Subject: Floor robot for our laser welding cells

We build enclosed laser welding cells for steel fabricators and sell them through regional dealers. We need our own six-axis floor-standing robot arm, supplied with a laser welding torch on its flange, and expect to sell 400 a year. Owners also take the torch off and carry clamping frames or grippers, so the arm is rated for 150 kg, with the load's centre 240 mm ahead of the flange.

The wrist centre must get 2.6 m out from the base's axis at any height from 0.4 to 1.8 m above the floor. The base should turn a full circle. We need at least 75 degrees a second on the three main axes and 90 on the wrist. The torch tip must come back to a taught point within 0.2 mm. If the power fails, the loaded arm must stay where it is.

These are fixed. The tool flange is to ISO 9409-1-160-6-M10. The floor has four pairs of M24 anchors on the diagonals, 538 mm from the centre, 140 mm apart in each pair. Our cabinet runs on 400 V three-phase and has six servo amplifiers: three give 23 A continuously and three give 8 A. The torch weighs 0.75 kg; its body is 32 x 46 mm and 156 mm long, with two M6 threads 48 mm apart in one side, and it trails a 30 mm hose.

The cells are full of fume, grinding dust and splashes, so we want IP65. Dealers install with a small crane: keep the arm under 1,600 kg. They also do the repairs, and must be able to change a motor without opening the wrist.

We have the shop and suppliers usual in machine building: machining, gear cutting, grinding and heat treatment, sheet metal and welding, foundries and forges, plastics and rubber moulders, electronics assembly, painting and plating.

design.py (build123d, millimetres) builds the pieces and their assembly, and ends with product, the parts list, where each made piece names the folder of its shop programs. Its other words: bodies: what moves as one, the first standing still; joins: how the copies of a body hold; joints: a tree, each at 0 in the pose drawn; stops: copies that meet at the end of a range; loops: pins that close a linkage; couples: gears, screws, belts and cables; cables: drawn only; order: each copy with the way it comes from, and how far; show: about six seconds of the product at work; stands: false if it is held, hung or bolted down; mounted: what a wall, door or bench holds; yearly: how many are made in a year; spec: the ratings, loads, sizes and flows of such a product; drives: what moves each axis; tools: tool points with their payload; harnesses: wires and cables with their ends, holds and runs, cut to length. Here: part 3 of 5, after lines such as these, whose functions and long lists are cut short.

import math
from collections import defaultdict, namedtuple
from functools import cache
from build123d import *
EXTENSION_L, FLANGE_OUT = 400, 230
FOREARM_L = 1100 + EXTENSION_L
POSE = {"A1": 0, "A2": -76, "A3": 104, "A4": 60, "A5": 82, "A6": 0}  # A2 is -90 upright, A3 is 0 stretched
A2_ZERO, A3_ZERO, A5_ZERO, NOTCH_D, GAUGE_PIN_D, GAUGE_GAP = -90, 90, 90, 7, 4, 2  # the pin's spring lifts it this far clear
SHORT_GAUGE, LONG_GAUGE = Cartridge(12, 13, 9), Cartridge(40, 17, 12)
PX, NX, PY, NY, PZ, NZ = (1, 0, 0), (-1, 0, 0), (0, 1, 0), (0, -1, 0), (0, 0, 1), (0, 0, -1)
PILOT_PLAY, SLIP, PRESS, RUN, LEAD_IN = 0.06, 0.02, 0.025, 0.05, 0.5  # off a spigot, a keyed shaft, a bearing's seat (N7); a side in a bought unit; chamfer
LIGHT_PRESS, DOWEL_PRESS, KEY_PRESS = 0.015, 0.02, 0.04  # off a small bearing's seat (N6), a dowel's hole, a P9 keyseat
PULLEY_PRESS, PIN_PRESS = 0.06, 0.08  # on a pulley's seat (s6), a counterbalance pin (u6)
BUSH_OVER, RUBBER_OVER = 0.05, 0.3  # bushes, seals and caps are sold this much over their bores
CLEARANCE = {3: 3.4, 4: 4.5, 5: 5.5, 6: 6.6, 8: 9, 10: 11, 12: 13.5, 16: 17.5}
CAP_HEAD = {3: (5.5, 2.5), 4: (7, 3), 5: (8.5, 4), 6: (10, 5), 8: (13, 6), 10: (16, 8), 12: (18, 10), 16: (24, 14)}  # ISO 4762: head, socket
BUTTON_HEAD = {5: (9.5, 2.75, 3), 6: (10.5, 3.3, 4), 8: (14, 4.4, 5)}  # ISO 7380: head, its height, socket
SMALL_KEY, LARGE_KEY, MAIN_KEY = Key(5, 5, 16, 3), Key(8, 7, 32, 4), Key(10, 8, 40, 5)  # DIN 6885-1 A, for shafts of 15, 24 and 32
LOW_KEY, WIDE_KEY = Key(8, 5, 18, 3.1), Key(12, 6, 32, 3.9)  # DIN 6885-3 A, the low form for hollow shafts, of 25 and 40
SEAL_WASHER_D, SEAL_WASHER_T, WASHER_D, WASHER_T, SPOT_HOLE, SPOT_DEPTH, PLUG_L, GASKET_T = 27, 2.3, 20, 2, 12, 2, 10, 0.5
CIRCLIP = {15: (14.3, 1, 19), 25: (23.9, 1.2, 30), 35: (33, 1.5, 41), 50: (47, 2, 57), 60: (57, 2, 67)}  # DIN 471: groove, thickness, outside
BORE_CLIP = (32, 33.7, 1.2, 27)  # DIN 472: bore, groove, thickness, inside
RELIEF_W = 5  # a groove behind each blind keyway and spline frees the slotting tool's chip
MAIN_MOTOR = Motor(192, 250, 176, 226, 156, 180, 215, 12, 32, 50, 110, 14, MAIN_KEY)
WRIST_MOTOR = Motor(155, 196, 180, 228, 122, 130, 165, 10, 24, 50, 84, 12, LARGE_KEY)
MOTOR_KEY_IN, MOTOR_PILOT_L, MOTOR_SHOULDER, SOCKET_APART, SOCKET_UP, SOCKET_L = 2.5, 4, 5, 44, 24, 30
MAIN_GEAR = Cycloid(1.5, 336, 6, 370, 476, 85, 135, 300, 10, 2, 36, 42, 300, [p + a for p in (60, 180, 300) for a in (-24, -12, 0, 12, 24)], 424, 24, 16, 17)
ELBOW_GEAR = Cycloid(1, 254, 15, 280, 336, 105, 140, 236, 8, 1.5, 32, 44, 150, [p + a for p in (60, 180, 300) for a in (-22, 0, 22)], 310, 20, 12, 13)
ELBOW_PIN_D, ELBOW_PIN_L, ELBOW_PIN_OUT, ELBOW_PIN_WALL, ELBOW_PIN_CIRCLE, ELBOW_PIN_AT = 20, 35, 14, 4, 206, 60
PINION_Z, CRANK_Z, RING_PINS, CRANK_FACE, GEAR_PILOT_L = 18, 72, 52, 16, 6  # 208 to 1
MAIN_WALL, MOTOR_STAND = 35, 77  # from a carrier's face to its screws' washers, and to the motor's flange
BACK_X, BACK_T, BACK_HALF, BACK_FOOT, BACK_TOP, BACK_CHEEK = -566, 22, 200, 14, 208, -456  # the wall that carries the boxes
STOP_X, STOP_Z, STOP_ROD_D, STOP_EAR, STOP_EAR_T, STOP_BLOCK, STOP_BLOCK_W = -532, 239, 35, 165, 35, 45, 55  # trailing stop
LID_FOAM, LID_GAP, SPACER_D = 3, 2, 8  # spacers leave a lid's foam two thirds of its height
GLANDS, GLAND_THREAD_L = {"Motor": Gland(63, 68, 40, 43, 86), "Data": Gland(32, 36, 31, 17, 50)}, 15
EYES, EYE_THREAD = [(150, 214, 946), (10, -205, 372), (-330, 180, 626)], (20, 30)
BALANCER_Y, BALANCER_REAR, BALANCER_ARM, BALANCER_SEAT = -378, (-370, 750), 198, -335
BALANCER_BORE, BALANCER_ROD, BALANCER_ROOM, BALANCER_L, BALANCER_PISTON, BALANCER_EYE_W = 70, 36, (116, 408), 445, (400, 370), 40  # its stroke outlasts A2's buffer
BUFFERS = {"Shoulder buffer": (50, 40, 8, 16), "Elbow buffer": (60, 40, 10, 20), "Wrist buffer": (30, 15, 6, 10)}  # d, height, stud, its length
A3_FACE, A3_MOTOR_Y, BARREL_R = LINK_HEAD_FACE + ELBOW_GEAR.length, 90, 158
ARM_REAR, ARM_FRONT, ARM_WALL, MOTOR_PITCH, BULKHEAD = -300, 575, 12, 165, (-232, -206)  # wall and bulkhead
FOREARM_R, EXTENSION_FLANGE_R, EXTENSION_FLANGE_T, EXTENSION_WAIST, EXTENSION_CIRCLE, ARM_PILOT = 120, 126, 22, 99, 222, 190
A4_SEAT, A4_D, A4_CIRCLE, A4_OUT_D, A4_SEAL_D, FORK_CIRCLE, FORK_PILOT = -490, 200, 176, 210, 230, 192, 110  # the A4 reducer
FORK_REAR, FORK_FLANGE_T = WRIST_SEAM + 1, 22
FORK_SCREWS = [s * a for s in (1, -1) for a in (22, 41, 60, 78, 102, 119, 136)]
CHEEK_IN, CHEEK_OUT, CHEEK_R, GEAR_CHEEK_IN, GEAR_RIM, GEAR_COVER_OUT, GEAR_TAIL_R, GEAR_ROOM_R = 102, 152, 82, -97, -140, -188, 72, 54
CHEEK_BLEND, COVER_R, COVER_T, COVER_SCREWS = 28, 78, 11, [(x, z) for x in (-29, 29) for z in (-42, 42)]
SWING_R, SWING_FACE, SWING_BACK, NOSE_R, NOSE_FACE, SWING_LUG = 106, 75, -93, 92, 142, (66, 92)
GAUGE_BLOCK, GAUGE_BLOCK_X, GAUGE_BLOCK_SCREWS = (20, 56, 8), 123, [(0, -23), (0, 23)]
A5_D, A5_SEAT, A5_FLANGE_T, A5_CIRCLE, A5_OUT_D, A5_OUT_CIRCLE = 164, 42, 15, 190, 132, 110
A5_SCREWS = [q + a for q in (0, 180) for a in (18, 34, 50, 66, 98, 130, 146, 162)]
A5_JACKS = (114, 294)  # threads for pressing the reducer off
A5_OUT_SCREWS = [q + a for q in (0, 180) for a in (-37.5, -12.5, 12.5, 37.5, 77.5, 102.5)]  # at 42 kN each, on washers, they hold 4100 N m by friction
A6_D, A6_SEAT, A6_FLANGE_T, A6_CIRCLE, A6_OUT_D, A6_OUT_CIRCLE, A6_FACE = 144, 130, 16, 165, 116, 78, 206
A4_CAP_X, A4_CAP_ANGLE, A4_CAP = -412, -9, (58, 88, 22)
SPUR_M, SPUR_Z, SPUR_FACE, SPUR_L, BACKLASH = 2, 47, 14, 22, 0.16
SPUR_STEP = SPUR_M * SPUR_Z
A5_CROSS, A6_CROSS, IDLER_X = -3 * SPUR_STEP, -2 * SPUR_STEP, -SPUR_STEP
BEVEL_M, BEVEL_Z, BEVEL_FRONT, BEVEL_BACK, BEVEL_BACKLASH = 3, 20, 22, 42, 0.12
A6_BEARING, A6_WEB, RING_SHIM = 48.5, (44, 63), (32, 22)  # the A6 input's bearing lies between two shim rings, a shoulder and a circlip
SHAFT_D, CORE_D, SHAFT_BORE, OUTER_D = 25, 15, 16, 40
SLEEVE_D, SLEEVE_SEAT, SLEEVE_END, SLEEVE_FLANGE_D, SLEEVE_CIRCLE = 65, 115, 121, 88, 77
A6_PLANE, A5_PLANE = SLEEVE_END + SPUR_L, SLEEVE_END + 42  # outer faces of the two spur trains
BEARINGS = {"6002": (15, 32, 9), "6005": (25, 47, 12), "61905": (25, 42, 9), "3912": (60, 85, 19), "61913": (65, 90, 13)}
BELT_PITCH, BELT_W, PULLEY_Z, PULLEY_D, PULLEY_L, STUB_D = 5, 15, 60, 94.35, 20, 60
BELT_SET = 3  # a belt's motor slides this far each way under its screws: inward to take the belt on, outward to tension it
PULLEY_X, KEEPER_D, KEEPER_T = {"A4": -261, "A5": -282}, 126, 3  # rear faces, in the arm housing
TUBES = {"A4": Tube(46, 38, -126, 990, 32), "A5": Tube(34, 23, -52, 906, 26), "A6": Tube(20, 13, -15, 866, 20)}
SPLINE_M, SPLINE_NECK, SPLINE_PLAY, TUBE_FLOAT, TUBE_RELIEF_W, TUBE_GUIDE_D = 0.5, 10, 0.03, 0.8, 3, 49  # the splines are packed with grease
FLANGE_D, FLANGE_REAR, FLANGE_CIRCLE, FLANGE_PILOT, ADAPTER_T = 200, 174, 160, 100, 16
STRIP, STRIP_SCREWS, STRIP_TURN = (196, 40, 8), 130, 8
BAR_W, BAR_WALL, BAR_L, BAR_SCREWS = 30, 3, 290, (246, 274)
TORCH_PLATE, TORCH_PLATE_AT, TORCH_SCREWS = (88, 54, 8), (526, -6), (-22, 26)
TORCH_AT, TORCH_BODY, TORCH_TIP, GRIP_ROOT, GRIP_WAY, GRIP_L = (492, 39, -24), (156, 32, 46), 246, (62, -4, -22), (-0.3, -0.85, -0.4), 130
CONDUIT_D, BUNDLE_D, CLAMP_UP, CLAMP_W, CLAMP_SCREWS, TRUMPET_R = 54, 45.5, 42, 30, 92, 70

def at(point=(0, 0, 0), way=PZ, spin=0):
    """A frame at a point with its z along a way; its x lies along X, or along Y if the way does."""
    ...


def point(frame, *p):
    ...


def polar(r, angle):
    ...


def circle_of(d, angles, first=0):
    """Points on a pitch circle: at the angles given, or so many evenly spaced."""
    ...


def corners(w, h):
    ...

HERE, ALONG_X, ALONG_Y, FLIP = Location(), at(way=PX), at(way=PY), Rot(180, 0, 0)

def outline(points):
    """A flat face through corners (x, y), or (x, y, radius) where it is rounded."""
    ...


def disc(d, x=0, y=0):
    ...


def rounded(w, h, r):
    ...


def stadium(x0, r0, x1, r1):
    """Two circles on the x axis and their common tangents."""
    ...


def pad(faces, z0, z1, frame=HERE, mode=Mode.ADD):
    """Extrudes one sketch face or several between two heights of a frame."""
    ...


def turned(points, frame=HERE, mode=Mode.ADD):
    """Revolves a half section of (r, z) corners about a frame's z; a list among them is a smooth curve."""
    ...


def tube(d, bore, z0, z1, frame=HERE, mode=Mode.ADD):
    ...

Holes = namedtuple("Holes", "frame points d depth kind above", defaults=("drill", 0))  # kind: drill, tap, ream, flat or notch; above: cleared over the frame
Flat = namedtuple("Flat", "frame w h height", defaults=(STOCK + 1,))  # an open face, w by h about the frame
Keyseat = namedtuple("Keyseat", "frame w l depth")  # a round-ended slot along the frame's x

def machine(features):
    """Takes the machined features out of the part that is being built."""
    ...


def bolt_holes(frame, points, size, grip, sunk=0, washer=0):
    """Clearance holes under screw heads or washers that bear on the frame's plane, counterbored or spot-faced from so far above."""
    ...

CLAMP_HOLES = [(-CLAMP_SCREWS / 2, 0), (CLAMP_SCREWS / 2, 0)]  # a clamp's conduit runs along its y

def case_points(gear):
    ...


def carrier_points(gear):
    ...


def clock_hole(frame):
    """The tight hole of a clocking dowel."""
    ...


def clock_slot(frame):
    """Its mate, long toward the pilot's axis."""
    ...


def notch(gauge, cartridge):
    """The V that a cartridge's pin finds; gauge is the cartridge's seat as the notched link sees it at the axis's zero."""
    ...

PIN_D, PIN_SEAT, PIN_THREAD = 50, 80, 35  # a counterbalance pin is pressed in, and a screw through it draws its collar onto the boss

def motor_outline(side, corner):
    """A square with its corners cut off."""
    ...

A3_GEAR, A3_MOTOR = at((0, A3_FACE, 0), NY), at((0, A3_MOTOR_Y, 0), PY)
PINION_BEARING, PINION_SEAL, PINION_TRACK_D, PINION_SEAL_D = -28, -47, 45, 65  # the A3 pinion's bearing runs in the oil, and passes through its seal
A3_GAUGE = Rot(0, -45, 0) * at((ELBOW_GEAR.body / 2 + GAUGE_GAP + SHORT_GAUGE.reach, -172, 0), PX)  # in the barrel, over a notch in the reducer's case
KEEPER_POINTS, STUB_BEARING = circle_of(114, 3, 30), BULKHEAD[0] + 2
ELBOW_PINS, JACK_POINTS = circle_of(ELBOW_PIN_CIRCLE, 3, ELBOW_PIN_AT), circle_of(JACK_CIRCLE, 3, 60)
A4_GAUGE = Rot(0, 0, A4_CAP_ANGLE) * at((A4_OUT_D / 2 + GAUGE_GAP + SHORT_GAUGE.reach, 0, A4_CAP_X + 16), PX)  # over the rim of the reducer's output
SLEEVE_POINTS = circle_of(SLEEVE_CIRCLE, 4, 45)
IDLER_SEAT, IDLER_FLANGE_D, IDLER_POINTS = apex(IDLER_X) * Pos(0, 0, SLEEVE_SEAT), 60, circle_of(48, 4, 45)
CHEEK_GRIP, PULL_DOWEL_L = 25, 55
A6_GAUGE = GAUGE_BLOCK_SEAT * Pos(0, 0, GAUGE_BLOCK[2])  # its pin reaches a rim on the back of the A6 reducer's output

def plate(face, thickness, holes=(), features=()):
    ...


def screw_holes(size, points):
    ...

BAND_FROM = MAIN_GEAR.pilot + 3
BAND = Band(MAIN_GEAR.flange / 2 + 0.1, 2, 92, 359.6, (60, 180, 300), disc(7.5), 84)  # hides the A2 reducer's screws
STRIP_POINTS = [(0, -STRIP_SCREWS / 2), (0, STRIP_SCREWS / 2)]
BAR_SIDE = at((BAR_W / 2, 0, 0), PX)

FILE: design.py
BAR_CUTS = [Holes(Rot(0, 0, a) * BAR_SIDE, [(0, z) for z in BAR_SCREWS], d, BAR_WALL + 1) for a, d in ((0, 6.6), (180, 11))]  # the heads pass one wall and bear on the other
BAR_FOOT = FLANGE_OUT + ADAPTER_T + STRIP[2]
TORCH_POINTS = [(x, TORCH_PLATE_AT[1] - TORCH_AT[2] - 2) for x in TORCH_SCREWS]
TORCH_PLATE_CUTS = [Holes(at((0, 0, TORCH_PLATE[2])), [(BAR_FOOT + z - TORCH_PLATE_AT[0], TORCH_PLATE_AT[1]) for z in BAR_SCREWS], 6, TORCH_PLATE[2] + 2, "tap")]


def make_bar_foot():
    return plate(rounded(STRIP[1], STRIP[0], 3), STRIP[2], screw_holes(8, STRIP_POINTS))


def make_torch_bar():
    return plate(rounded(BAR_W, BAR_W, BAR_WALL + 1), BAR_L, [rounded(BAR_W - 2 * BAR_WALL, BAR_W - 2 * BAR_WALL, 1)], BAR_CUTS)


def make_torch_plate():
    return plate(rounded(*TORCH_PLATE[:2], 2), TORCH_PLATE[2], screw_holes(6, TORCH_POINTS), TORCH_PLATE_CUTS)


STOP_BLOCK_H, STOP_BLOCK_UNDER = 88, STOP_Z - BACK_TOP - 0.5
STOP_BLOCK_CUTS = [Holes(at((0, STOP_BLOCK / 2, STOP_BLOCK_UNDER), PY), [(0, 0)], STOP_ROD_D, STOP_BLOCK + 1, "ream")]


def make_trailing_stop():
    return plate(rounded(STOP_BLOCK_W, STOP_BLOCK, 1), STOP_BLOCK_H, features=STOP_BLOCK_CUTS)


GAUGE_BLOCK_CUTS = [Holes(at((0, 0, GAUGE_BLOCK[2])), [(0, 0)], 8, GAUGE_BLOCK[2] + 3, "tap"), *bolt_holes(at((0, 0, GAUGE_BLOCK[2])), GAUGE_BLOCK_SCREWS, 5, GAUGE_BLOCK[2])]


def make_gauge_block():
    return plate(rounded(*GAUGE_BLOCK[:2], 2), GAUGE_BLOCK[2], features=GAUGE_BLOCK_CUTS)


GAUGE_CAP_SEAT = 16


def make_gauge_cap():
    """The black dome over the A4 zeroing cartridge; it sits on the wrist housing's skin."""
    w, l, h = A4_CAP
    with BuildPart() as cap:
        for wall, mode in ((0, Mode.ADD), (2.5, Mode.SUBTRACT)):
            loft([Pos(0, 0, z - wall) * Face(Wire([Edge.make_ellipse(l / 2 * k - wall, w / 2 * k - wall)])) for z, k in ((-10, 1), (5, 0.95), (15, 0.72), (h, 0.3))], mode=mode)
        pad(disc(16), -5, h - 1)
        pad(disc(2 * FOREARM_R), -60, 60, at((0, 0, -FOREARM_R), PY), Mode.SUBTRACT)
        pad(disc(SPACER_D + 0.2), -5, h, mode=Mode.SUBTRACT)  # a steel sleeve takes the screw's pull
        pad(disc(12), GAUGE_CAP_SEAT, h + 1, mode=Mode.SUBTRACT)
    return cap.part


# ================================================================ turned pieces
# outside, inside: steps (d, from, to); grooves: (shaft, from) for circlips and O-rings; cuts: milled afterwards; keyway: (key, from, to), broached; teeth: (module, number, from, to); mouth: the bore's chamfer
# reliefs: (d, from, to) of grooves in the bore; screw: the hole for one along the axis
Turning = namedtuple("Turning", "outside inside grooves cuts keyway teeth mouth edge reliefs screw", defaults=((), (), (), None, None, LEAD_IN, LEAD_IN, (), None))
ORING_CORD, ORING_DEPTH = 3, 2.4
GROOVES = {**CIRCLIP, SLEEVE_D: (SLEEVE_D - 2 * ORING_DEPTH, ORING_CORD + 0.9)}


def steps(runs):
    return [(d / 2, z) for d, *ends in runs for z in ends]


def half_section(t):
    """The corners of a turned piece, up its outside and down its bore, with every outer corner chamfered."""
    outside, inside = steps(t.outside), steps(t.inside)
    (_, z0), (_, z1) = outside[0], outside[-1]
    lo, hi = (inside[0][1], inside[-1][1]) if inside else (z1, z1)
    ring = outside + ([(0, z0), (0, lo)] * (lo > z0) + inside + [(0, hi), (0, z1)] * (hi < z1))[::-1]
    section = []
    for a, p, b in zip(ring[-1:] + ring, ring, ring[1:] + ring[:1]):
        u, v, size = Vector(*p) - Vector(*a), Vector(*b) - Vector(*p), t.mouth if p in inside else t.edge
        if p[0] and u.cross(v).Z > 0 and min(u.length, v.length) > 2 * LEAD_IN:
            section += [(q.X, q.Y) for q in (Vector(*p) - u.normalized() * size, Vector(*p) + v.normalized() * size)]
        else:
            section.append(p)
    return section


def involute(module, teeth, r, backlash):
    """Half the angle that a 20 degree tooth takes at a radius."""
    pitch = module * teeth / 2
    roll = lambda a: math.tan(a) - a
    return math.degrees((math.pi * module / 2 - backlash) / (2 * pitch) + roll(math.radians(20)) - roll(math.acos(min(pitch * math.cos(math.radians(20)) / r, 1))))


def gear_outline(module, teeth, phase=0):
    pitch = module * teeth / 2
    root, tip = pitch - 1.25 * module, pitch + module
    start = max(root, pitch * math.cos(math.radians(20)))
    edges = []
    for k in range(teeth):
        middle = 360 * (k + phase) / teeth
        up, down = [[polar(r, middle + s * involute(module, teeth, r, BACKLASH * module / SPUR_M / 2)) for r in (root, start, (2 * start + tip) / 3, tip)] for s in (-1, 1)]
        edges += [Edge.make_three_point_arc(*up[1:]), Edge.make_line(up[3], down[3]), Edge.make_three_point_arc(*down[:0:-1])]
        edges += [Edge.make_line(*flank[:2]) for flank in (up, down) if start > root]
        edges.append(Edge.make_line(down[0], Vector(*up[0]).rotate(Axis.Z, 360 / teeth)))
    return Face(Wire(edges))


def keyway_reach(bore, key):
    return bore / 2 + key.h - key.depth + 0.3


def keyway(bore, key, z0, z1):
    pad(outline([(0, -key.w / 2), (keyway_reach(bore, key), -key.w / 2), (keyway_reach(bore, key), key.w / 2), (0, key.w / 2)]), z0, z1, mode=Mode.SUBTRACT)


def key_frame(d, z):
    return at((d / 2, 0, z), PX, 90)


def keyseat(d, z, key):
    return Keyseat(key_frame(d, z), key.w - KEY_PRESS, key.l + 0.1, key.depth)


def turning(t):
    with BuildPart() as part:
        turned(half_section(t))
        for d, z in t.grooves:
            tube(d + 2, GROOVES[d][0], z, z + GROOVES[d][1] + 0.1, mode=Mode.SUBTRACT)
        for d, z0, z1 in t.reliefs:
            tube(d, 0, z0, z1, mode=Mode.SUBTRACT)
        if t.screw:
            tube(t.screw, 0, t.outside[0][1], t.outside[-1][2], mode=Mode.SUBTRACT)
        if t.teeth:
            module, teeth, z0, z1 = t.teeth
            pad(Face(Wire.make_circle(module * teeth), [gear_outline(module, teeth).outer_wire()]), z0, z1, mode=Mode.SUBTRACT)
        if t.keyway:
            keyway(t.inside[0][0], *t.keyway)
        if t.cuts:
            machine(t.cuts)
    return part.part


def groove_before(d, z):
    """The groove of a circlip that something at z leans on from above."""
    return d, z - CIRCLIP[d][1] - 0.15


def groove_after(d, z):
    return d, z + 0.05


def shaft(d, z0, z1, grooves, keys, inside=(), cuts=()):
    return Turning([(d - SLIP, z0, z1)], inside, grooves, [keyseat(d, z, SHAFT_KEYS[d]) for z in keys] + list(cuts))


def bevel_shaft(d, end, grooves, keys=(), inside=()):
    return shaft(d, inside[0][1] if inside else SHAFT_TIP, end, [groove_before(d, BEVEL_FRONT), *grooves], [(BEVEL_FRONT + BEVEL_BACK) / 2, *keys], inside)


def spline_teeth(axis):
    return round(TUBES[axis].bore / SPLINE_M) + 1


def splined(axis, t):
    """A shaft with the spline for a drive tube on its end, and a neck behind it for the cutter's run-out."""
    (d, z0, end), teeth = t.outside[-1], spline_teeth(axis)
    start = end - TUBES[axis].spline
    runs = [(d, z0, start - SPLINE_NECK), (SPLINE_M * (teeth - 3), start - SPLINE_NECK, start), (SPLINE_M * (teeth + 2), start, end)]
    return t._replace(outside=t.outside[:-1] + runs, teeth=(SPLINE_M, teeth, start, end))


def spur_gear(bore, hub):
    root = SPUR_L - SPUR_FACE
    return Turning([(hub, 0, root), (SPUR_STEP + 2 * SPUR_M, root, SPUR_L)], [(bore, 0, SPUR_L)], keyway=(SHAFT_KEYS[bore], 0, SPUR_L), teeth=(SPUR_M, SPUR_Z, root, SPUR_L))

def pinion(gear, stand, stem=(), grooves=()):
    """A main reducer's input pinion; z as in its reducer. A screw through it draws its socket against the shoulder of the motor's shaft. stem: (d, to) of each step."""
    mouth, floor, m = MOTOR_SHOULDER - stand, MAIN_MOTOR.shaft_l + 1 - stand, gear.module
    ends = [(PINION_SOCKET_D, floor + 6), *stem, (m * (PINION_Z - 3.5), 1), (m * (PINION_Z + 2), PINION_END)]
    outside = [(d, z0, z1) for (_, z0), (d, z1) in zip([(0, mouth)] + ends, ends)]
    return Turning(outside, [(MAIN_MOTOR.shaft, mouth, floor)], grooves, (), (MAIN_KEY, mouth, floor - RELIEF_W), (m, PINION_Z, 1, PINION_END), reliefs=[(39.5, floor - RELIEF_W, floor)], screw=8.4)


SHAFT_TIP, PINION_SOCKET_D, PINION_END, BUSH_L, SEAL_ROOM = BEVEL_FRONT - 4, 48, CRANK_FACE + 3, 12, 5
BUSHES, SHAFT_KEYS = {SHAFT_D: 32, CORE_D: 19}, {SHAFT_D: LOW_KEY, CORE_D: SMALL_KEY}
A4_MOUTH, A5_MOUTH, A6_END = [x + FOREARM_L - t.end + t.spline for x, t in zip((0, A5_CROSS, A6_CROSS), TUBES.values())]  # along each wrist shaft, toward the arm
A4_STUB_END, A5_STUB_END, A6_STUB_END = [t.start + t.spline for t in TUBES.values()]
TANG_END, TANG_L, TANG_W = -90, 26, 11
MOTOR_TIP = ARM_REAR + WRIST_MOTOR.shaft_l + 0.5
INNER_BEARING, FRONT_BEARING = -217, -150  # the A5 stub's two, inside the A4 stub
PIN_COLLAR = BALANCER_SEAT - BALANCER_Y - BALANCER_EYE_W / 2 - 0.2
PIN_CLIP, PIN_SCREW_SEAT = PIN_COLLAR + BALANCER_EYE_W + 0.4, 36
ROD_END = STOP_EAR + STOP_EAR_T + 1.2  # the ears' faces stay as cast

MAIN_PINION = pinion(MAIN_GEAR, MOTOR_STAND)
# The A3 pinion's waist bends to the offset between the motor's bearings and its own.
ELBOW_PINION = pinion(ELBOW_GEAR, A3_MOTOR_Y - A3_FACE, [(22, PINION_SEAL - 4), (PINION_TRACK_D, PINION_BEARING - 5), (29, PINION_BEARING), (SHAFT_D - SLIP, PINION_BEARING + 13)], [groove_after(SHAFT_D, PINION_BEARING + 9)])
SPUR_GEAR, LAST_GEAR = spur_gear(SHAFT_D, 36), spur_gear(CORE_D, 23)
IDLER_GEAR = Turning([(SPUR_STEP + 2 * SPUR_M, 0, SPUR_FACE)], [(42, 0, 2), (47 - PRESS, 2, SPUR_FACE)], teeth=(SPUR_M, SPUR_Z, 0, SPUR_FACE))
IDLER_PIN = Turning([(20 - SLIP, SLEEVE_SEAT - 9, SLEEVE_SEAT), (IDLER_FLANGE_D, SLEEVE_SEAT, SLEEVE_END), (32, SLEEVE_END, A6_PLANE - 12), (SHAFT_D - SLIP, A6_PLANE - 12, A5_PLANE + 4)], (), [groove_after(SHAFT_D, A5_PLANE)],
                    [Holes(at((0, 0, SLEEVE_END)), IDLER_POINTS, 5.5, SLEEVE_END - SLEEVE_SEAT + 0.5)])
SHORT_SPACER, LONG_SPACER = [Turning([(32, 0, l)], [(SHAFT_D + 0.2, 0, l)]) for l in (A5_PLANE - A6_PLANE - 12, A5_PLANE - A6_PLANE)]
SLEEVE = Turning([(SLEEVE_D - 0.04, BEVEL_BACK + 1, SLEEVE_SEAT), (SLEEVE_FLANGE_D, SLEEVE_SEAT, SLEEVE_END)], [(47 - PRESS, BEVEL_BACK + 1, BEVEL_BACK + 12), (41, BEVEL_BACK + 12, SLEEVE_END - 12), (47 - PRESS, SLEEVE_END - 12, SLEEVE_END)],
                 [(SLEEVE_D, SLEEVE_SEAT - 11)], [Holes(at((0, 0, SLEEVE_END)), SLEEVE_POINTS, 5.5, SLEEVE_END - SLEEVE_SEAT + 0.5)])
A5_CROSS_SHAFT, A6_CROSS_SHAFT = [bevel_shaft(SHAFT_D, A5_PLANE + 4, [groove_after(SHAFT_D, A5_PLANE)], [plane - SPUR_L / 2]) for plane in (A5_PLANE, A6_PLANE)]
A6_QUILL = bevel_shaft(SHAFT_D, A6_PLANE + 3.5, [groove_after(SHAFT_D, A6_PLANE)], [A6_PLANE - SPUR_L / 2], [(SHAFT_BORE, SHAFT_TIP, A6_PLANE + 3.5)])
A6_NOSE_SHAFT = bevel_shaft(SHAFT_D, A6_SEAT + 40, [groove_after(SHAFT_D, SLEEVE_END)], [A6_SEAT + 22])
A5_CENTRE_SHAFT = shaft(CORE_D, TANG_END, A5_PLANE + 20, [groove_before(CORE_D, A5_PLANE - SPUR_FACE), groove_after(CORE_D, A5_PLANE + 17)], [A5_PLANE - 3],
                        cuts=[Flat(at((s * TANG_W / 2, 0, TANG_END + TANG_L / 2 - 1), (s, 0, 0)), 20, TANG_L + 2, 3) for s in (1, -1)])
# The A4 and A5 input shafts each hold a seal for the shaft inside them, which keeps the wrist's oil out of the arm.
A4_INPUT_SHAFT = splined("A4", Turning([(OUTER_D - SLIP, -A4_SEAT - 55, -A4_SEAT), (48, -A4_SEAT, A4_MOUTH)], [(28, -A4_SEAT - 55, A4_MOUTH - SEAL_ROOM - BUSH_L), (BUSHES[SHAFT_D], A4_MOUTH - SEAL_ROOM - BUSH_L, A4_MOUTH)],
                                       cuts=[keyseat(OUTER_D, -A4_SEAT - 30, WIDE_KEY)]))
A5_INPUT_SHAFT = splined("A5", bevel_shaft(SHAFT_D, A5_MOUTH, [groove_after(SHAFT_D, SLEEVE_END)], inside=[(21, SHAFT_TIP - 3.5, SHAFT_TIP), (SHAFT_BORE, SHAFT_TIP, A5_MOUTH - BUSH_L), (BUSHES[CORE_D], A5_MOUTH - BUSH_L, A5_MOUTH)]))
A6_INPUT_SHAFT = splined("A6", bevel_shaft(CORE_D, A6_END, [groove_after(CORE_D, A6_BEARING + 9)]))
A4_STUB = splined("A4", Turning(
    [(STUB_D + PULLEY_PRESS, PULLEY_X["A4"], PULLEY_X["A4"] + PULLEY_L), (67, PULLEY_X["A4"] + PULLEY_L, STUB_BEARING), (STUB_D - SLIP, STUB_BEARING, STUB_BEARING + 26), (54, STUB_BEARING + 26, A4_STUB_END)],
    [(50, PULLEY_X["A4"], INNER_BEARING), (47 - PRESS, INNER_BEARING, INNER_BEARING + 12), (43, INNER_BEARING + 12, FRONT_BEARING), (42 - LIGHT_PRESS, FRONT_BEARING, FRONT_BEARING + 10), (28, FRONT_BEARING + 10, A4_STUB_END)],
    [groove_after(STUB_D, STUB_BEARING + BEARINGS["3912"][2])], [keyseat(STUB_D, PULLEY_X["A4"] + PULLEY_L / 2, LOW_KEY)]))
A5_STUB = splined("A5", Turning(
    [(67, PULLEY_X["A5"] - 4, PULLEY_X["A5"]), (STUB_D + PULLEY_PRESS, PULLEY_X["A5"], PULLEY_X["A5"] + PULLEY_L), (48, PULLEY_X["A5"] + PULLEY_L, INNER_BEARING - 3), (31, INNER_BEARING - 3, INNER_BEARING), (SHAFT_D - SLIP, INNER_BEARING, A5_STUB_END)],
    [(42, PULLEY_X["A5"] - 4, INNER_BEARING - 9), (SHAFT_BORE, INNER_BEARING - 9, A5_STUB_END - BUSH_L), (BUSHES[CORE_D], A5_STUB_END - BUSH_L, A5_STUB_END)],  # the bush only steadies the A6 stub
    [groove_after(SHAFT_D, INNER_BEARING + 12), groove_before(SHAFT_D, FRONT_BEARING)], [keyseat(STUB_D, PULLEY_X["A5"] + PULLEY_L / 2, LOW_KEY)]))
A6_STUB = splined("A6", shaft(CORE_D, MOTOR_TIP, A6_STUB_END, (), [MOTOR_TIP + 11]))
COUPLING = Turning([(40, -35, 22)], [(WRIST_MOTOR.shaft, -35, 0), (CORE_D - SLIP - PRESS, 0, 22)], (), [Holes(at((0, 20, -18), PY), [(0, 0)], 6, 11, "tap")], (LARGE_KEY, -35, -RELIEF_W), reliefs=[(31.5, -RELIEF_W, 0)])
BALANCER_PIN = Turning([(PIN_D + PIN_PRESS, -PIN_SEAT, 0), (76, 0, PIN_COLLAR), (PIN_D - PILOT_PLAY, PIN_COLLAR, PIN_CLIP + 7)], [(CLEARANCE[16], -PIN_SEAT, PIN_SCREW_SEAT), (26, PIN_SCREW_SEAT, PIN_CLIP + 7)], [groove_after(PIN_D, PIN_CLIP)])
STOP_BAR = Turning([(STOP_ROD_D - 0.1, -ROD_END - 5, ROD_END + 5)], (), [groove_before(STOP_ROD_D, -ROD_END), groove_after(STOP_ROD_D, ROD_END)])
FLANGE_FACE, ADAPTER_FACE, FLANGE_GRIP, ADAPTER_GRIP = at((0, 0, FLANGE_OUT)), at((0, 0, ADAPTER_T)), 6, 5.5
FLANGE_POINTS, FLANGE_PIN, A6_OUT_POINTS = circle_of(FLANGE_CIRCLE, 6), circle_of(FLANGE_CIRCLE, [30]), circle_of(A6_OUT_CIRCLE, 10)
A6_PIN = Rot(0, 0, 18) * Pos(45, 0, A6_FACE)  # it stands between two screws, so the flange fits one way only
TOOL_FLANGE = Turning([(FLANGE_D, FLANGE_REAR, FLANGE_OUT)], [(A6_D + 6, FLANGE_REAR, A6_FACE - 4), (A6_OUT_D, A6_FACE - 4, A6_FACE), (40, A6_FACE, A6_FACE + FLANGE_GRIP), (FLANGE_PILOT, A6_FACE + FLANGE_GRIP, FLANGE_OUT)], (),
                      [Holes(FLANGE_FACE, FLANGE_POINTS, 10, 18, "tap"), Holes(FLANGE_FACE, FLANGE_PIN, 10, 12, "ream"), *bolt_holes(at((0, 0, A6_FACE + FLANGE_GRIP)), A6_OUT_POINTS, 10, FLANGE_GRIP), clock_slot(A6_PIN * FLIP)])
ADAPTER = Turning([(FLANGE_PILOT - 2 * PILOT_PLAY, -5, 0), (FLANGE_D, 0, ADAPTER_T)], (), (),
                  [*bolt_holes(at((0, 0, ADAPTER_GRIP)), FLANGE_POINTS, 10, ADAPTER_GRIP, ADAPTER_T - ADAPTER_GRIP), Holes(ADAPTER_FACE, FLANGE_PIN, 10 - DOWEL_PRESS, ADAPTER_T + 2, "ream"), Holes(ADAPTER_FACE * Rot(0, 0, STRIP_TURN), STRIP_POINTS, 8, ADAPTER_T + 2.5, "tap")])


def make_main_pinion():
    return turning(MAIN_PINION)


def make_elbow_pinion():
    return turning(ELBOW_PINION)


def make_spur_gear():
    return turning(SPUR_GEAR)


def make_last_gear():
    return turning(LAST_GEAR)


def make_idler_gear():
    return turning(IDLER_GEAR)


def make_idler_pin():
    return turning(IDLER_PIN)


def make_short_spacer():
    return turning(SHORT_SPACER)


def make_long_spacer():
    return turning(LONG_SPACER)


def make_bearing_sleeve():
    return turning(SLEEVE)


def make_a5_cross_shaft():
    return turning(A5_CROSS_SHAFT)


def make_a6_cross_shaft():
    return turning(A6_CROSS_SHAFT)


def make_a6_quill():
    return turning(A6_QUILL)


def make_a6_nose_shaft():
    return turning(A6_NOSE_SHAFT)


def make_a5_centre_shaft():
    return turning(A5_CENTRE_SHAFT)


def make_a4_input_shaft():
    return turning(A4_INPUT_SHAFT)


def make_a5_input_shaft():
    return turning(A5_INPUT_SHAFT)


def make_a6_input_shaft():
    return turning(A6_INPUT_SHAFT)


def make_a4_stub_shaft():
    return turning(A4_STUB)


def make_a5_stub_shaft():
    return turning(A5_STUB)


def make_a6_stub_shaft():
    return turning(A6_STUB)


def make_balancer_pin():
    return turning(BALANCER_PIN)


def make_stop_rod():
    return turning(STOP_BAR)


def make_tool_flange():
    return turning(TOOL_FLANGE)


def make_adapter_disc():
    return turning(ADAPTER)


def make_motor_coupling():
    with BuildPart() as coupling:
        add(turning(COUPLING))
        keyway(CORE_D, SMALL_KEY, *COUPLING.inside[1][1:])
    return coupling.part


def tube_blank(axis):
    """A drive tube before broaching; a wide cone in each mouth finds its shaft."""
    t = TUBES[axis]
    (_, first), (second, _) = tube_splines(axis)
    reliefs = [(t.bore + 2, z, z + TUBE_RELIEF_W) for z in (first, second - TUBE_RELIEF_W)]
    return Turning([(t.d, t.start, t.end)], [(t.bore, t.start, t.end)], mouth=(t.d - t.bore) / 2 - 1, edge=0.3, reliefs=reliefs)


def spline_hole(axis):
    """The corners of a drive tube's broach."""
    teeth = spline_teeth(axis)
    inner, outer = TUBES[axis].bore / 2 - 0.1, SPLINE_M * (teeth / 2 + 1.2)
    middle = (inner + outer) / 2  # a corner here keeps the straight flanks clear of the shaft's curved ones
    return [polar(r, 360 * k / teeth + s * involute(SPLINE_M, teeth, r, -SPLINE_PLAY)) for k in range(teeth) for r, s in ((inner, -1), (middle, -1), (outer, -1), (outer, 1), (middle, 1), (inner, 1))]


def tube_splines(axis):
    """From and to of both. Each runs out into a groove, whose far wall keeps the tube between its shafts."""
    t = TUBES[axis]
    length = t.spline + TUBE_FLOAT - TUBE_RELIEF_W
    return [(t.start, t.start + length), (t.end - length, t.end)]


def drive_tube(axis):
    with BuildPart() as part:
        add(turning(tube_blank(axis)))
        for ends in tube_splines(axis):
            pad(outline(spline_hole(axis)), *ends, mode=Mode.SUBTRACT)
    return part.part


def make_a4_drive_tube():
    return drive_tube("A4")


def make_a5_drive_tube():
    return drive_tube("A5")


def make_a6_drive_tube():
    return drive_tube("A6")


COVER_EDGE_R, COVER_GRIP = 6, 7
COVER_CUTS = bolt_holes(at((0, 0, COVER_GRIP)), COVER_SCREWS, 5, COVER_GRIP, COVER_T - COVER_GRIP)


def make_wrist_cover():
    with BuildPart() as cover:
        pad(disc(2 * COVER_R), 0, COVER_T)
        fillet(cover.edges().sort_by(Axis.Z)[-1], COVER_EDGE_R)
        chamfer(cover.edges().sort_by(Axis.Z)[0], LEAD_IN)
        machine(COVER_CUTS)
    return cover.part


# ================================================================ bought: servomotors; z runs back from the flange
def motor_sockets(m):
    """The mouths of the power and the resolver socket, z outward."""
    x = m.side / 2 + SOCKET_UP
    if m is MAIN_MOTOR:
        return [at((x, -SOCKET_L, m.cap - 22 - k * SOCKET_APART), NY) for k in (1, 0)]
    return [at((x, s * SOCKET_APART / 2, m.cap - 22 - SOCKET_L), NZ) for s in (1, -1)]


def motor_case(m):
    slide = BELT_SET * (m is WRIST_MOTOR)
    corner = m.circle / math.sqrt(8) - m.screw - slide
    with BuildPart() as case:
        pad(motor_outline(m.side, m.corner), 0, m.body)
        for z in (m.flange + 16, m.body - 26):  # seams of the end shields
            pad((disc(m.corner + 60) - motor_outline(m.side - 2, m.corner - 2)).face(), z, z + 1, mode=Mode.SUBTRACT)
        pad([Rot(0, 0, a) * outline([(corner, corner, m.screw - 1), (m.side, corner), (m.side, m.side), (corner, m.side)]) for a in (0, 90, 180, 270)], m.flange, m.body, mode=Mode.SUBTRACT)
        pad([disc(6, *p) for w, h in ((corner, m.side / 2 - 7), (m.side / 2 - 7, corner)) for p in corners(2 * w, 2 * h)], m.flange + 17, m.body, mode=Mode.SUBTRACT)  # flutes leave a rib along each edge
        pad(motor_outline(m.cap_side, m.circle - 2 * m.screw), m.body, m.cap)
        chamfer(case.edges().group_by(Axis.Z)[-1], 3)
        pad(disc(36), m.cap, m.cap + 10)
        pad([Pos(*p) * (disc(8.5) - hexagon(4)).face() for p in circle_of(m.circle - 2 * m.screw - 22, 4, 45)], m.cap, m.cap + 3)  # the end cap's screws
        pad(disc(m.pilot - PILOT_PLAY), -MOTOR_PILOT_L, 0)
        for mouth, d in zip(motor_sockets(m), (40 if m is MAIN_MOTOR else 23, 23)):  # M40 and M23 angle sockets
            x, y, z = point(mouth, 0, 0, -SOCKET_L)
            pad(rounded(d + 3, d + 3, 5), m.cap_side / 2 - 1, x + d / 2 + 1.5, at((0, y, z), PX))
            tube(d, 0, -SOCKET_L, 0, mouth)
        turned([(0, -MOTOR_PILOT_L), (m.shaft / 2 + 4 + RUN, -MOTOR_PILOT_L), (m.shaft / 2 + 4 + RUN, 20), (m.rotor / 2 + 1, 20), (m.rotor / 2 + 1, m.body - 4), (30, m.body - 4), (30, m.cap - 12), (0, m.cap - 12)], mode=Mode.SUBTRACT)
        r = CLEARANCE[m.screw] / 2
        pad([Pos(*p) * Rot(0, 0, 90) * (stadium(-slide, r, slide, r) if slide else disc(2 * r)) for p in circle_of(m.circle, 4, 45)], 0, m.flange, mode=Mode.SUBTRACT)
        if m is MAIN_MOTOR:
            ring_groove(m.pilot + 2, HERE)
    return case.part


def rotor_thread(m):
    return Holes(at((0, 0, -m.shaft_l), NZ), [(0, 0)], 8, 19, "tap")  # DIN 332-2


def motor_keyseat(m):
    return keyseat(m.shaft, MOTOR_KEY_IN + m.key.l / 2 - m.shaft_l, m.key)


def motor_rotor(m):
    with BuildPart() as rotor:
        turned([(0, -m.shaft_l), *steps([(m.shaft - SLIP, -m.shaft_l, -MOTOR_SHOULDER), (m.shaft + 8, -MOTOR_SHOULDER, 20 + RUN), (m.shaft + 20, 20 + RUN, 26), (m.rotor, 26, m.body - 42), (m.shaft + 20, m.body - 42, m.body - 38 - RUN), (24, m.body - 38 - RUN, m.cap - 16)]), (0, m.cap - 16)])
        machine([motor_keyseat(m), rotor_thread(m)])
    return rotor.part


def ring(d, bore, z0, z1):
    with BuildPart() as part:
        tube(d, bore, z0, z1)
    return part.part


def motor_brake(m):
    return ring(m.rotor + 2, 24 + 2 * RUN, m.body - 38, m.body - 4)


def motor_resolver(m):
    return ring(60, 25, m.cap - 36, m.cap - 12)


# ================================================================ bought: cycloidal reducers
def ring_groove(bore, face):
    """The groove of an O-ring, on the +z side of a face."""
    tube(bore + 2 * ORING_CORD + 1.8, bore, 0, ORING_DEPTH, face, Mode.SUBTRACT)


def crank_points(g):
    return circle_of(g.module * (PINION_Z + CRANK_Z), 3)


def post_points(g):
    return circle_of(0.62 * g.pins, 3, 60)


def disc_levels(g):
    """From and to of the two lobed discs."""
    z0, z1 = g.plate + 1, g.length - g.crank / 2 - 3
    return [(z0, (z0 + z1 - 1) / 2), ((z0 + z1 + 1) / 2, z1)]


def carrier_threads(g):
    return [Holes(at(way=NZ), carrier_points(g), 16, g.plate - 11, "tap")]


def reducer_case(g):
    z0, z1 = g.plate + RUN, disc_levels(g)[1][1] + 1 - RUN
    with BuildPart() as case:
        turned(steps([(g.body, g.pilot + 3, g.flange_at), (g.flange, g.flange_at, g.length - 3), (g.flange - 6, g.length - 3, g.length), (g.body - PILOT_PLAY, g.length, g.length + GEAR_PILOT_L)])
               + steps([(g.carrier + 2 * RUN, g.pilot + 3, z0), (g.pins + 2, z0, z1), (g.carrier + 2 * RUN, z1, g.length + GEAR_PILOT_L)])[::-1])
        pad([disc(g.pin_d, *p) for p in circle_of(g.pins, RING_PINS)], z0, z1)
        machine(bolt_holes(at((0, 0, g.flange_at + g.sunk), NZ), case_points(g), g.screw, g.length - g.flange_at, g.sunk) + (BAND_THREADS if g is MAIN_GEAR else [clock_hole(A3_PIN), A3_NOTCH]))
        ring_groove(g.body + 2, at((0, 0, g.length), NZ))
    return case.part


BAND_THREADS = [Holes(at((*polar(MAIN_GEAR.flange / 2, a + 180), BAND_FROM + BAND.hole_z), (*polar(1, a + 180), 0)), [(0, 0)], 6, 12, "tap") for a in BAND.holes]
A3_PIN, A3_NOTCH = at((ELBOW_GEAR.outer / 2, 0, ELBOW_GEAR.length)), notch(A3_GEAR.inverse() * Rot(0, A3_ZERO - POSE["A3"], 0) * A3_GAUGE, SHORT_GAUGE)


def reducer_carrier(g):
    z1 = disc_levels(g)[1][1] + 1
    with BuildPart() as carrier:
        tube(g.carrier - PILOT_PLAY, g.crank, 0, g.plate)
        pad([disc(g.pins / 6, *p) for p in post_points(g)], g.plate, z1)
        tube(g.carrier - PILOT_PLAY, g.crank, z1, g.length)
        pad([disc(g.module * (CRANK_Z + 4), *p) for p in crank_points(g)], 0, CRANK_FACE + 2 + RUN, mode=Mode.SUBTRACT)
        pad([disc(g.crank + 2 * RUN, *p) for p in crank_points(g)], 0, g.length, mode=Mode.SUBTRACT)
        machine(carrier_threads(g) + [Holes(FLIP, [(x, -y) for x, y in ELBOW_PINS], ELBOW_PIN_D, ELBOW_PIN_OUT + 1, "ream")] * (g is ELBOW_GEAR))
        ring_groove(g.carrier - 14, HERE)
    return carrier.part


def reducer_crank(g):
    with BuildPart() as crank:
        pad(gear_outline(g.module, CRANK_Z, 0.5), 2, CRANK_FACE + 2)
        pad(disc(g.crank), 2, g.length - 1)
        pad(disc(g.crank + 6), g.plate + RUN, g.plate + 0.9)
        for side, (z0, z1) in zip((1, -1), disc_levels(g)):
            pad(disc(g.crank + 12, side * g.throw), z0, z1)
            pad([Pos(0, 0, z) * disc(g.crank + 18, side * g.throw) for z in (z0 - 0.4, z1)], 0, 0.4)
    return crank.part


def reducer_disc(g, side):
    """A lobed disc about its own centre; side is the way its cranks throw it."""
    points = []
    for k in range(8 * (RING_PINS - 1)):
        t = 360 * k / (8 * (RING_PINS - 1))
        normal = (Vector(*polar(g.pins / 2, t)) - Vector(*polar(side * g.throw * RING_PINS, RING_PINS * t))).normalized()
        points.append(Vector(*polar(g.pins / 2, t)) - Vector(*polar(side * g.throw, RING_PINS * t)) - normal * (g.pin_d / 2 + 0.3))
    z0, z1 = disc_levels(g)[side < 0]
    with BuildPart() as lobed:
        pad(Face(Wire([Edge.make_three_point_arc(*(points + points[:1])[k:k + 3]) for k in range(0, len(points), 2)])), z0 + RUN, z1 - RUN)
        pad([disc(g.crank), *[disc(g.crank + 12 + 2 * RUN, *p) for p in crank_points(g)], *[disc(g.pins / 6 + 2 * g.throw + 2, *p) for p in post_points(g)]], z0, z1, mode=Mode.SUBTRACT)
    return lobed.part


def stepped(outside, inside, features=(), keyed=None, rings=()):
    with BuildPart() as part:
        turned(steps(outside) + steps(inside)[::-1])
        if features:
            machine(features)
        for piece in rings:
            ring_groove(*WRIST_RINGS[piece])
        if keyed:
            keyway(inside[0][0], keyed, *inside[0][1:])
    return part.part


A4_CASE_THREADS = [Holes(at((0, 0, A4_SEAT), NZ), circle_of(A4_CIRCLE, 16, 11.25), 10, 21, "tap")]
A4_OUT_THREADS = [Holes(at((0, 0, FORK_REAR)), circle_of(FORK_CIRCLE, FORK_SCREWS), 10, 15.5, "tap")]  # blind, as the flange's back stands in the oil
A4_PIN, A4_OUT_BACK = at((FORK_CIRCLE / 2, 0, FORK_REAR)), FORK_REAR - 24
A5_OUT_THREADS = [Holes(at((0, 0, CHEEK_IN)), circle_of(A5_OUT_CIRCLE, A5_OUT_SCREWS), 10, 16, "tap")]
A5_JACK_THREADS = [Holes(at((0, 0, SWING_FACE + A5_FLANGE_T)), circle_of(A5_CIRCLE, A5_JACKS), 8, A5_FLANGE_T, "tap")]
A6_OUT_THREADS = [Holes(at((0, 0, A6_FACE)), A6_OUT_POINTS, 10, 17, "tap")]
WRIST_RINGS = {"A4 inner O-ring": (154, at((0, 0, A4_SEAT))), "A4 outer O-ring": (189, at((0, 0, A4_SEAT))), "A4 output O-ring": (116, at((0, 0, FORK_REAR), NZ)),
               "A5 case O-ring": (A5_D + 4, at((0, 0, SWING_FACE))), "A6 case O-ring": (A6_D + 2, at((0, 0, NOSE_FACE)))}  # bore, face


def race(d, z0, z1, play=0):
    return [(d + 2 * play, z0, z1 - 22 - play), (d + 12 + 2 * play, z1 - 22 - play, z1 - 10 + play), (d + 2 * play, z1 - 10 + play, z1)]


def make_a4_reducer_case():
    return stepped([(A4_D - PILOT_PLAY, A4_SEAT, A4_OUT_BACK - 2)], race(150, A4_SEAT, A4_OUT_BACK - 2, RUN), A4_CASE_THREADS, rings=["A4 inner O-ring", "A4 outer O-ring"])


def make_a4_reducer_output():
    return stepped([*race(150, A4_SEAT + 2, A4_OUT_BACK - 2), (160, A4_OUT_BACK - 1.5, A4_OUT_BACK), (A4_OUT_D, A4_OUT_BACK, FORK_REAR)], [*race(56, A4_SEAT + 2, FORK_REAR - 33, RUN), (FORK_PILOT, FORK_REAR - 33, FORK_REAR)],
                   [*A4_OUT_THREADS, clock_hole(A4_PIN), notch(A4_GAUGE, SHORT_GAUGE)], rings=["A4 output O-ring"])


def make_a4_reducer_input():
    return stepped(race(56, A4_SEAT, FORK_REAR - 33), [(OUTER_D, A4_SEAT, FORK_REAR - 33)], keyed=WIDE_KEY)


def make_a5_reducer_case():
    top = SWING_FACE + A5_FLANGE_T
    return stepped([(A5_D - PILOT_PLAY, A5_SEAT, SWING_FACE), (2 * SWING_R, SWING_FACE, top), (A5_D, top, CHEEK_IN - 2)], [(31, A5_SEAT, A5_SEAT + 4), *race(A5_OUT_D, A5_SEAT + 4, CHEEK_IN - 2, RUN)],
                   bolt_holes(at((0, 0, top)), circle_of(A5_CIRCLE, A5_SCREWS), 8, A5_FLANGE_T) + A5_JACK_THREADS, rings=["A5 case O-ring"])


def make_a5_reducer_output():
    return stepped(race(A5_OUT_D, A5_SEAT + 5, CHEEK_IN - 2)[:2] + [(A5_OUT_D, CHEEK_IN - 12, CHEEK_IN)], [*race(30, A5_SEAT + 5, -TANG_END + 1, RUN), (0, -TANG_END + 1, CHEEK_IN - 9), (10, CHEEK_IN - 9, CHEEK_IN)], A5_OUT_THREADS)


def make_a5_reducer_input():
    with BuildPart() as part:
        turned(steps(race(30, A5_SEAT + 1, -TANG_END + 1)[:2] + [(30, -TANG_END - 9, -TANG_END)]) + [(CORE_D / 2, -TANG_END), (CORE_D / 2, A5_SEAT + 1)])
        pad([Pos(s * (TANG_W / 2 + 2 + SLIP / 2), 0) * outline(corners(4, 14)) for s in (1, -1)], -TANG_END - TANG_L + 1, -TANG_END)
    return part.part


def make_a6_reducer_case():
    top = NOSE_FACE + A6_FLANGE_T
    return stepped([(A6_D - PILOT_PLAY, A6_SEAT, NOSE_FACE), (2 * NOSE_R, NOSE_FACE, top), (A6_D, top, A6_FACE - 6)], race(A6_OUT_D, A6_SEAT, A6_FACE - 6, RUN), bolt_holes(at((0, 0, top)), circle_of(A6_CIRCLE, 16, 11.25), 8, A6_FLANGE_T), rings=["A6 case O-ring"])


def make_a6_reducer_output():
    rim = GAUGE_BLOCK_X - 4
    return stepped(race(A6_OUT_D, rim, A6_FACE - 6)[:2] + [(A6_OUT_D - PILOT_PLAY, A6_FACE - 16, A6_FACE)], [(100, rim, A6_SEAT + 1), *race(40, A6_SEAT + 1, A6_SEAT + 46, RUN), (0, A6_SEAT + 46, A6_FACE)],
                   [*A6_OUT_THREADS, clock_hole(A6_PIN), notch(ALONG_X.inverse() * A6_GAUGE, LONG_GAUGE)])


def make_a6_reducer_input():
    return stepped(race(40, A6_SEAT + 1, A6_SEAT + 46)[:2] + [(40, A6_SEAT + 36, A6_SEAT + 45)], [(SHAFT_D, A6_SEAT + 1, A6_SEAT + 45)], keyed=LOW_KEY)


# ================================================================ bought: gears, belts, counterbalance
def mitre_gear(bore, hub, back):
    """A straight mitre gear with its apex at the origin; its teeth stand a quarter pitch off the keyway, so that two alike mesh."""
    cone, s, teeth = BEVEL_M * BEVEL_Z / math.sqrt(2), math.sqrt(0.5), BEVEL_Z * math.sqrt(2)
    heel = lambda h: ((cone + h) * s, (cone - h) * s)
    toe = BEVEL_FRONT / heel(BEVEL_M)[1]
    flank = [polar(cone + h * BEVEL_M, 180 / teeth - involute(BEVEL_M, teeth, cone + h * BEVEL_M, BEVEL_BACKLASH / 2)) for h in (-1.25, 0, 1.15)]
    gaps = []
    for k in (0.55, 1.1):
        a, b = [[Vector(heel(x - cone)[0], side * y, heel(x - cone)[1]) * k for x, y in flank] for side in (1, -1)]
        gaps.append(Wire([Edge.make_three_point_arc(*a), Edge.make_line(a[2], b[2]), Edge.make_three_point_arc(*b[::-1]), Edge.make_line(b[0], a[0])]))
    with BuildPart() as gear:
        turned([(bore / 2, BEVEL_FRONT), (heel(BEVEL_M)[0] * toe, BEVEL_FRONT), heel(BEVEL_M), heel(-8), *steps([(40, heel(-8)[1] + 1, BEVEL_BACK - 1), (hub, BEVEL_BACK - 1, back)]), (bore / 2, back)])
        with PolarLocations(0, BEVEL_Z, 90 / BEVEL_Z):
            add(Solid.make_loft(gaps, True), mode=Mode.SUBTRACT)
        keyway(bore, SHAFT_KEYS[bore], BEVEL_FRONT, back)
    return gear.part


def pulley_outline():
    """Teeth of a 5M pulley."""
    r, step = PULLEY_D / 2, 360 / PULLEY_Z
    return outline([polar(r - depth, step * (k + u)) for k in range(PULLEY_Z) for u, depth in ((-0.36, 0), (-0.22, 2.2), (0.22, 2.2), (0.36, 0))])


def make_shaft_pulley():
    with BuildPart() as pulley:
        pad(pulley_outline(), 1.5, PULLEY_L - 1.5)
        pad([Pos(0, 0, z) * disc(PULLEY_D + 5) for z in (0, PULLEY_L - 1.5)], 0, 1.5)
        pad(disc(STUB_D), 0, PULLEY_L, mode=Mode.SUBTRACT)
        keyway(STUB_D, LOW_KEY, 0, PULLEY_L)
    return pulley.part


PULLEY_HUB_END, END_WASHER = WRIST_MOTOR.shaft_l + 0.5, (32, 8.4, 3)  # a screw in the motor's shaft clamps the hub against its shoulder


def motor_pulley(axis):
    """z runs forward from the motor's flange; a cone leads the belt on."""
    front = PULLEY_X[axis] + PULLEY_L - 1 - ARM_REAR
    with BuildPart() as pulley:
        pad(pulley_outline(), front - 18, front)
        turned([(0, front), (PULLEY_D / 2 - 2.5, front), (PULLEY_D / 2 - 6, front + 4), (0, front + 4)])
        pad(disc(40), MOTOR_SHOULDER, PULLEY_HUB_END)
        turned([(0, 0), *steps([(WRIST_MOTOR.shaft, 0, PULLEY_HUB_END), (END_WASHER[0] + 2, PULLEY_HUB_END, 70)]), (0, 70)], mode=Mode.SUBTRACT)
        keyway(WRIST_MOTOR.shaft, LARGE_KEY, 0, PULLEY_HUB_END)
    return pulley.part


def make_toothed_belt():
    r = PULLEY_D / 2 + 0.02
    with BuildPart() as belt:
        pad(stadium(0, r + 1.7, MOTOR_PITCH, r + 1.7), -BELT_W / 2, BELT_W / 2)
        pad(stadium(0, r, MOTOR_PITCH, r), -BELT_W / 2, BELT_W / 2, mode=Mode.SUBTRACT)
        tooth = outline([(-1.6, -0.2), (1.6, -0.2), (0.9, 2), (-0.9, 2)])
        pad([Pos(x, s * r) * Rot(0, 0, 90 + 90 * s) * tooth for x in range(15, MOTOR_PITCH - 10, BELT_PITCH) for s in (1, -1)], -BELT_W / 2, BELT_W / 2)  # teeth on the free runs only
    return belt.part


def make_balancer_cylinder():
    with BuildPart() as cylinder:
        tube(100, 0, -BALANCER_EYE_W / 2, BALANCER_EYE_W / 2, ALONG_Y)
        turned([(0, 35), (19, 35), (19, 56), (45, 72), (45, BALANCER_L - 8), (37, BALANCER_L), (0, BALANCER_L)], ALONG_X)
        pad(outline([(-30, -20), (30, -20), (112, 48, 16), (92, 74, 12), (0, 40), (-92, 74, 12), (-112, 48, 16)]), 268, 300, ALONG_X)
        for side in (1, -1):  # gas accumulators
            turned([[(0, 108), (34, 120), (49, 152), (50, 190), (49, 222), (36, 252), (16, 262)], (16, 270), (0, 270)], ALONG_X * Pos(side * 88, 55))
        turned([(0, BALANCER_ROOM[0]), *steps([(BALANCER_BORE, *BALANCER_ROOM), (BALANCER_ROD + 2 * RUN, BALANCER_ROOM[1], BALANCER_L)]), (0, BALANCER_L)], ALONG_X, Mode.SUBTRACT)
        tube(PIN_D, 0, -30, 30, ALONG_Y, Mode.SUBTRACT)
    return cylinder.part


def make_balancer_rod():
    with BuildPart() as rod:
        tube(88, PIN_D, -BALANCER_EYE_W / 2, BALANCER_EYE_W / 2, ALONG_Y)
        tube(BALANCER_ROD, 0, -BALANCER_PISTON[1], -35, ALONG_X)
        tube(BALANCER_BORE - 2 * RUN, 0, -BALANCER_PISTON[0], -BALANCER_PISTON[1], ALONG_X)
    return rod.part


# ================================================================ bought: standard parts and fittings
def hexagon(across):
    return outline(circle_of(across / math.cos(math.pi / 6), 6))


def shank(d, length):
    return [(0, -length), (d / 2 - 0.6, -length), (d / 2, 0.6 - length), (d / 2, 0)]

def cap_screw(d, length):
    head, socket = CAP_HEAD[d]
    with BuildPart() as screw:
        turned([*shank(d, length), (head / 2, 0), (head / 2, 0.9 * d), (head / 2 - 0.1 * d, d), (0, d)])
        pad(hexagon(socket), 0.45 * d, d, mode=Mode.SUBTRACT)
    return screw.part


def button_screw(d, length):
    head, height, socket = BUTTON_HEAD[d]
    with BuildPart() as screw:
        turned([*shank(d, length), (head / 2, 0), [(head / 2, 0.15 * height), (0.4 * head, 0.65 * height), (0.25 * head, height)], (0, height)])
        pad(hexagon(socket), 0.35 * height, height, mode=Mode.SUBTRACT)
    return screw.part


def make_set_screw():
    with BuildPart() as screw:
        turned([*shank(6, 8), (0, 0)])
        pad(hexagon(3), -3, 0, mode=Mode.SUBTRACT)
    return screw.part


def parallel_key(key):
    return plate(stadium((key.w - key.l) / 2, key.w / 2 - 0.01, (key.l - key.w) / 2, key.w / 2 - 0.01), key.h)


def circlip(d):
    groove, thickness, outside = CIRCLIP[d]
    with BuildPart() as clip:
        tube(outside, groove, 0, thickness)
        pad(Pos(-d / 2, 0) * outline(corners(12, 2)), 0, thickness, mode=Mode.SUBTRACT)
    return clip.part


def make_bore_circlip():
    bore, groove, thickness, inside = BORE_CLIP
    with BuildPart() as clip:
        tube(groove, inside, 0, thickness)
        pad(Pos(-bore / 2, 0) * outline(corners(12, 8)), 0, thickness, mode=Mode.SUBTRACT)
    return clip.part


def bearing_ring(size, inner):
    bore, outside, w = BEARINGS[size]
    d, play = bore + 0.32 * (outside - bore), 0 if inner else RUN
    track = [(d + 2 * play, 0, w / 4 - play), ((bore + outside) / 2 + 2 * play, w / 4 - play, 3 * w / 4 + play), (d + 2 * play, 3 * w / 4 + play, w)]
    return stepped(track, [(bore, 0, w)]) if inner else stepped([(outside, 0, w)], track)


def lip_seal(d, outside, w):
    r, h = (d - RUBBER_OVER) / 2, (outside - d) / 2 + RUBBER_OVER
    with BuildPart() as seal:
        turned([(r + a * h, b * w) for a, b in ((0.2, 0), (1, 0), (1, 1), (0.75, 1), (0.72, 0.3), (0.35, 0.3), (0.35, 0.92), (0.2, 0.92), (0, 0.74), (0, 0.66), (0.2, 0.3))])
    return seal.part


def sealing_cap(d, depth, brim=0):
    """A pressed-in cap; its face, or the underside of its domed brim, lies on z = 0."""
    with BuildPart() as cap:
        top = [(brim / 2, 0), [(brim / 2, 1.5), (0.4 * brim, 3.5), (0, 5)]] if brim else [(0, 0)]
        turned([(0, -2), (d / 2 - 3, -2), (d / 2 - 3, -depth), (d / 2 - 0.5, -depth), *steps([(d + RUBBER_OVER, 1.5 - depth, 0)]), *top])
    return cap.part


def buffer(name):
    d, height, stud, length = BUFFERS[name]
    with BuildPart() as part:
        turned([*shank(stud, length), (d / 2, 0), (d / 2, height - 3), (d / 2 - 3, height), (0, height)])
    return part.part


def make_oil_plug():
    with BuildPart() as plug:
        turned([*shank(10, PLUG_L), (8.5, 0), (8.5, 3.5), (0, 3.5)])
        pad(hexagon(5), -1, 3.5, mode=Mode.SUBTRACT)
    return plug.part


def make_drain_plug():
    with BuildPart() as plug:
        turned([*shank(10, PLUG_L), (0, 0)])
        pad(hexagon(5), -4, 0, mode=Mode.SUBTRACT)
    return plug.part


EARTH_COLLAR = 4


def make_earth_stud():
    with BuildPart() as stud:
        turned([*shank(6, 9), (3, EARTH_COLLAR + 10), (0, EARTH_COLLAR + 10)])
        pad(hexagon(13), 0, EARTH_COLLAR)
    return stud.part


def make_earth_nut():
    with BuildPart() as nut:
        pad(hexagon(10), 0, 5.2)
        pad(disc(9), 0, 7)
        pad(disc(6), 0, 7, mode=Mode.SUBTRACT)
    return nut.part


def gland(kind):
    g = GLANDS[kind]
    with BuildPart() as part:
        pad(hexagon(g.spanner), 0, 8)
        turned([(0, -GLAND_THREAD_L), *steps([(g.thread, -GLAND_THREAD_L, 14), (g.spanner - 2, 14, g.height - 6)]), (g.bundle / 2 + 5, g.height), (0, g.height)])
        turned([(0, -GLAND_THREAD_L), *steps([(g.thread - 8, -GLAND_THREAD_L, g.height - 18), (g.bundle, g.height - 18, g.height)]), (0, g.height)], mode=Mode.SUBTRACT)
    return part.part


def gland_nut(kind):
    return plate(hexagon(GLANDS[kind].spanner + 2), 6, [disc(GLANDS[kind].thread)])


def make_elbow_spring_pin():
    r, bore = (ELBOW_PIN_D + BUSH_OVER) / 2, ELBOW_PIN_D / 2 - ELBOW_PIN_WALL
    with BuildPart() as pin:
        turned([(bore, 0), (r - 1, 0), (r, 3), (r, ELBOW_PIN_L - 3), (r - 1, ELBOW_PIN_L), (bore, ELBOW_PIN_L)])
        pad(outline([(0, -1), (r + 1, -1), (r + 1, 1), (0, 1)]), 0, ELBOW_PIN_L, mode=Mode.SUBTRACT)
    return pin.part


def zeroing_cartridge(c):
    r = c.spanner / 2 - 1
    with BuildPart() as cartridge:
        turned([(0, -c.reach), (GAUGE_PIN_D / 2, 2 - c.reach), (GAUGE_PIN_D / 2, -8), *shank(8, 8)[1:], (r, 0), (r, c.height - 1), (r - 1, c.height), (0, c.height)])
        pad(hexagon(c.spanner), 0, c.height - 6)
    return cartridge.part


def make_pull_dowel():
    return plate(disc(10), PULL_DOWEL_L, features=[Holes(at((0, 0, PULL_DOWEL_L)), [(0, 0)], 6, 10, "tap")])


def make_eye_bolt():
    with BuildPart() as eye:
        turned([*shank(*EYE_THREAD), (20, 0), (20, 7), (11, 14), (0, 14)])
        with Locations(at((0, 0, 37), PY)):
            Torus(28, 8)
    return eye.part


CLAMP_THREADS = [Holes(at((0, 0, 2 * CLAMP_UP - 26), NZ), CLAMP_HOLES, 8, 20, "tap")]  # in the far half, so that the screws close it from outside
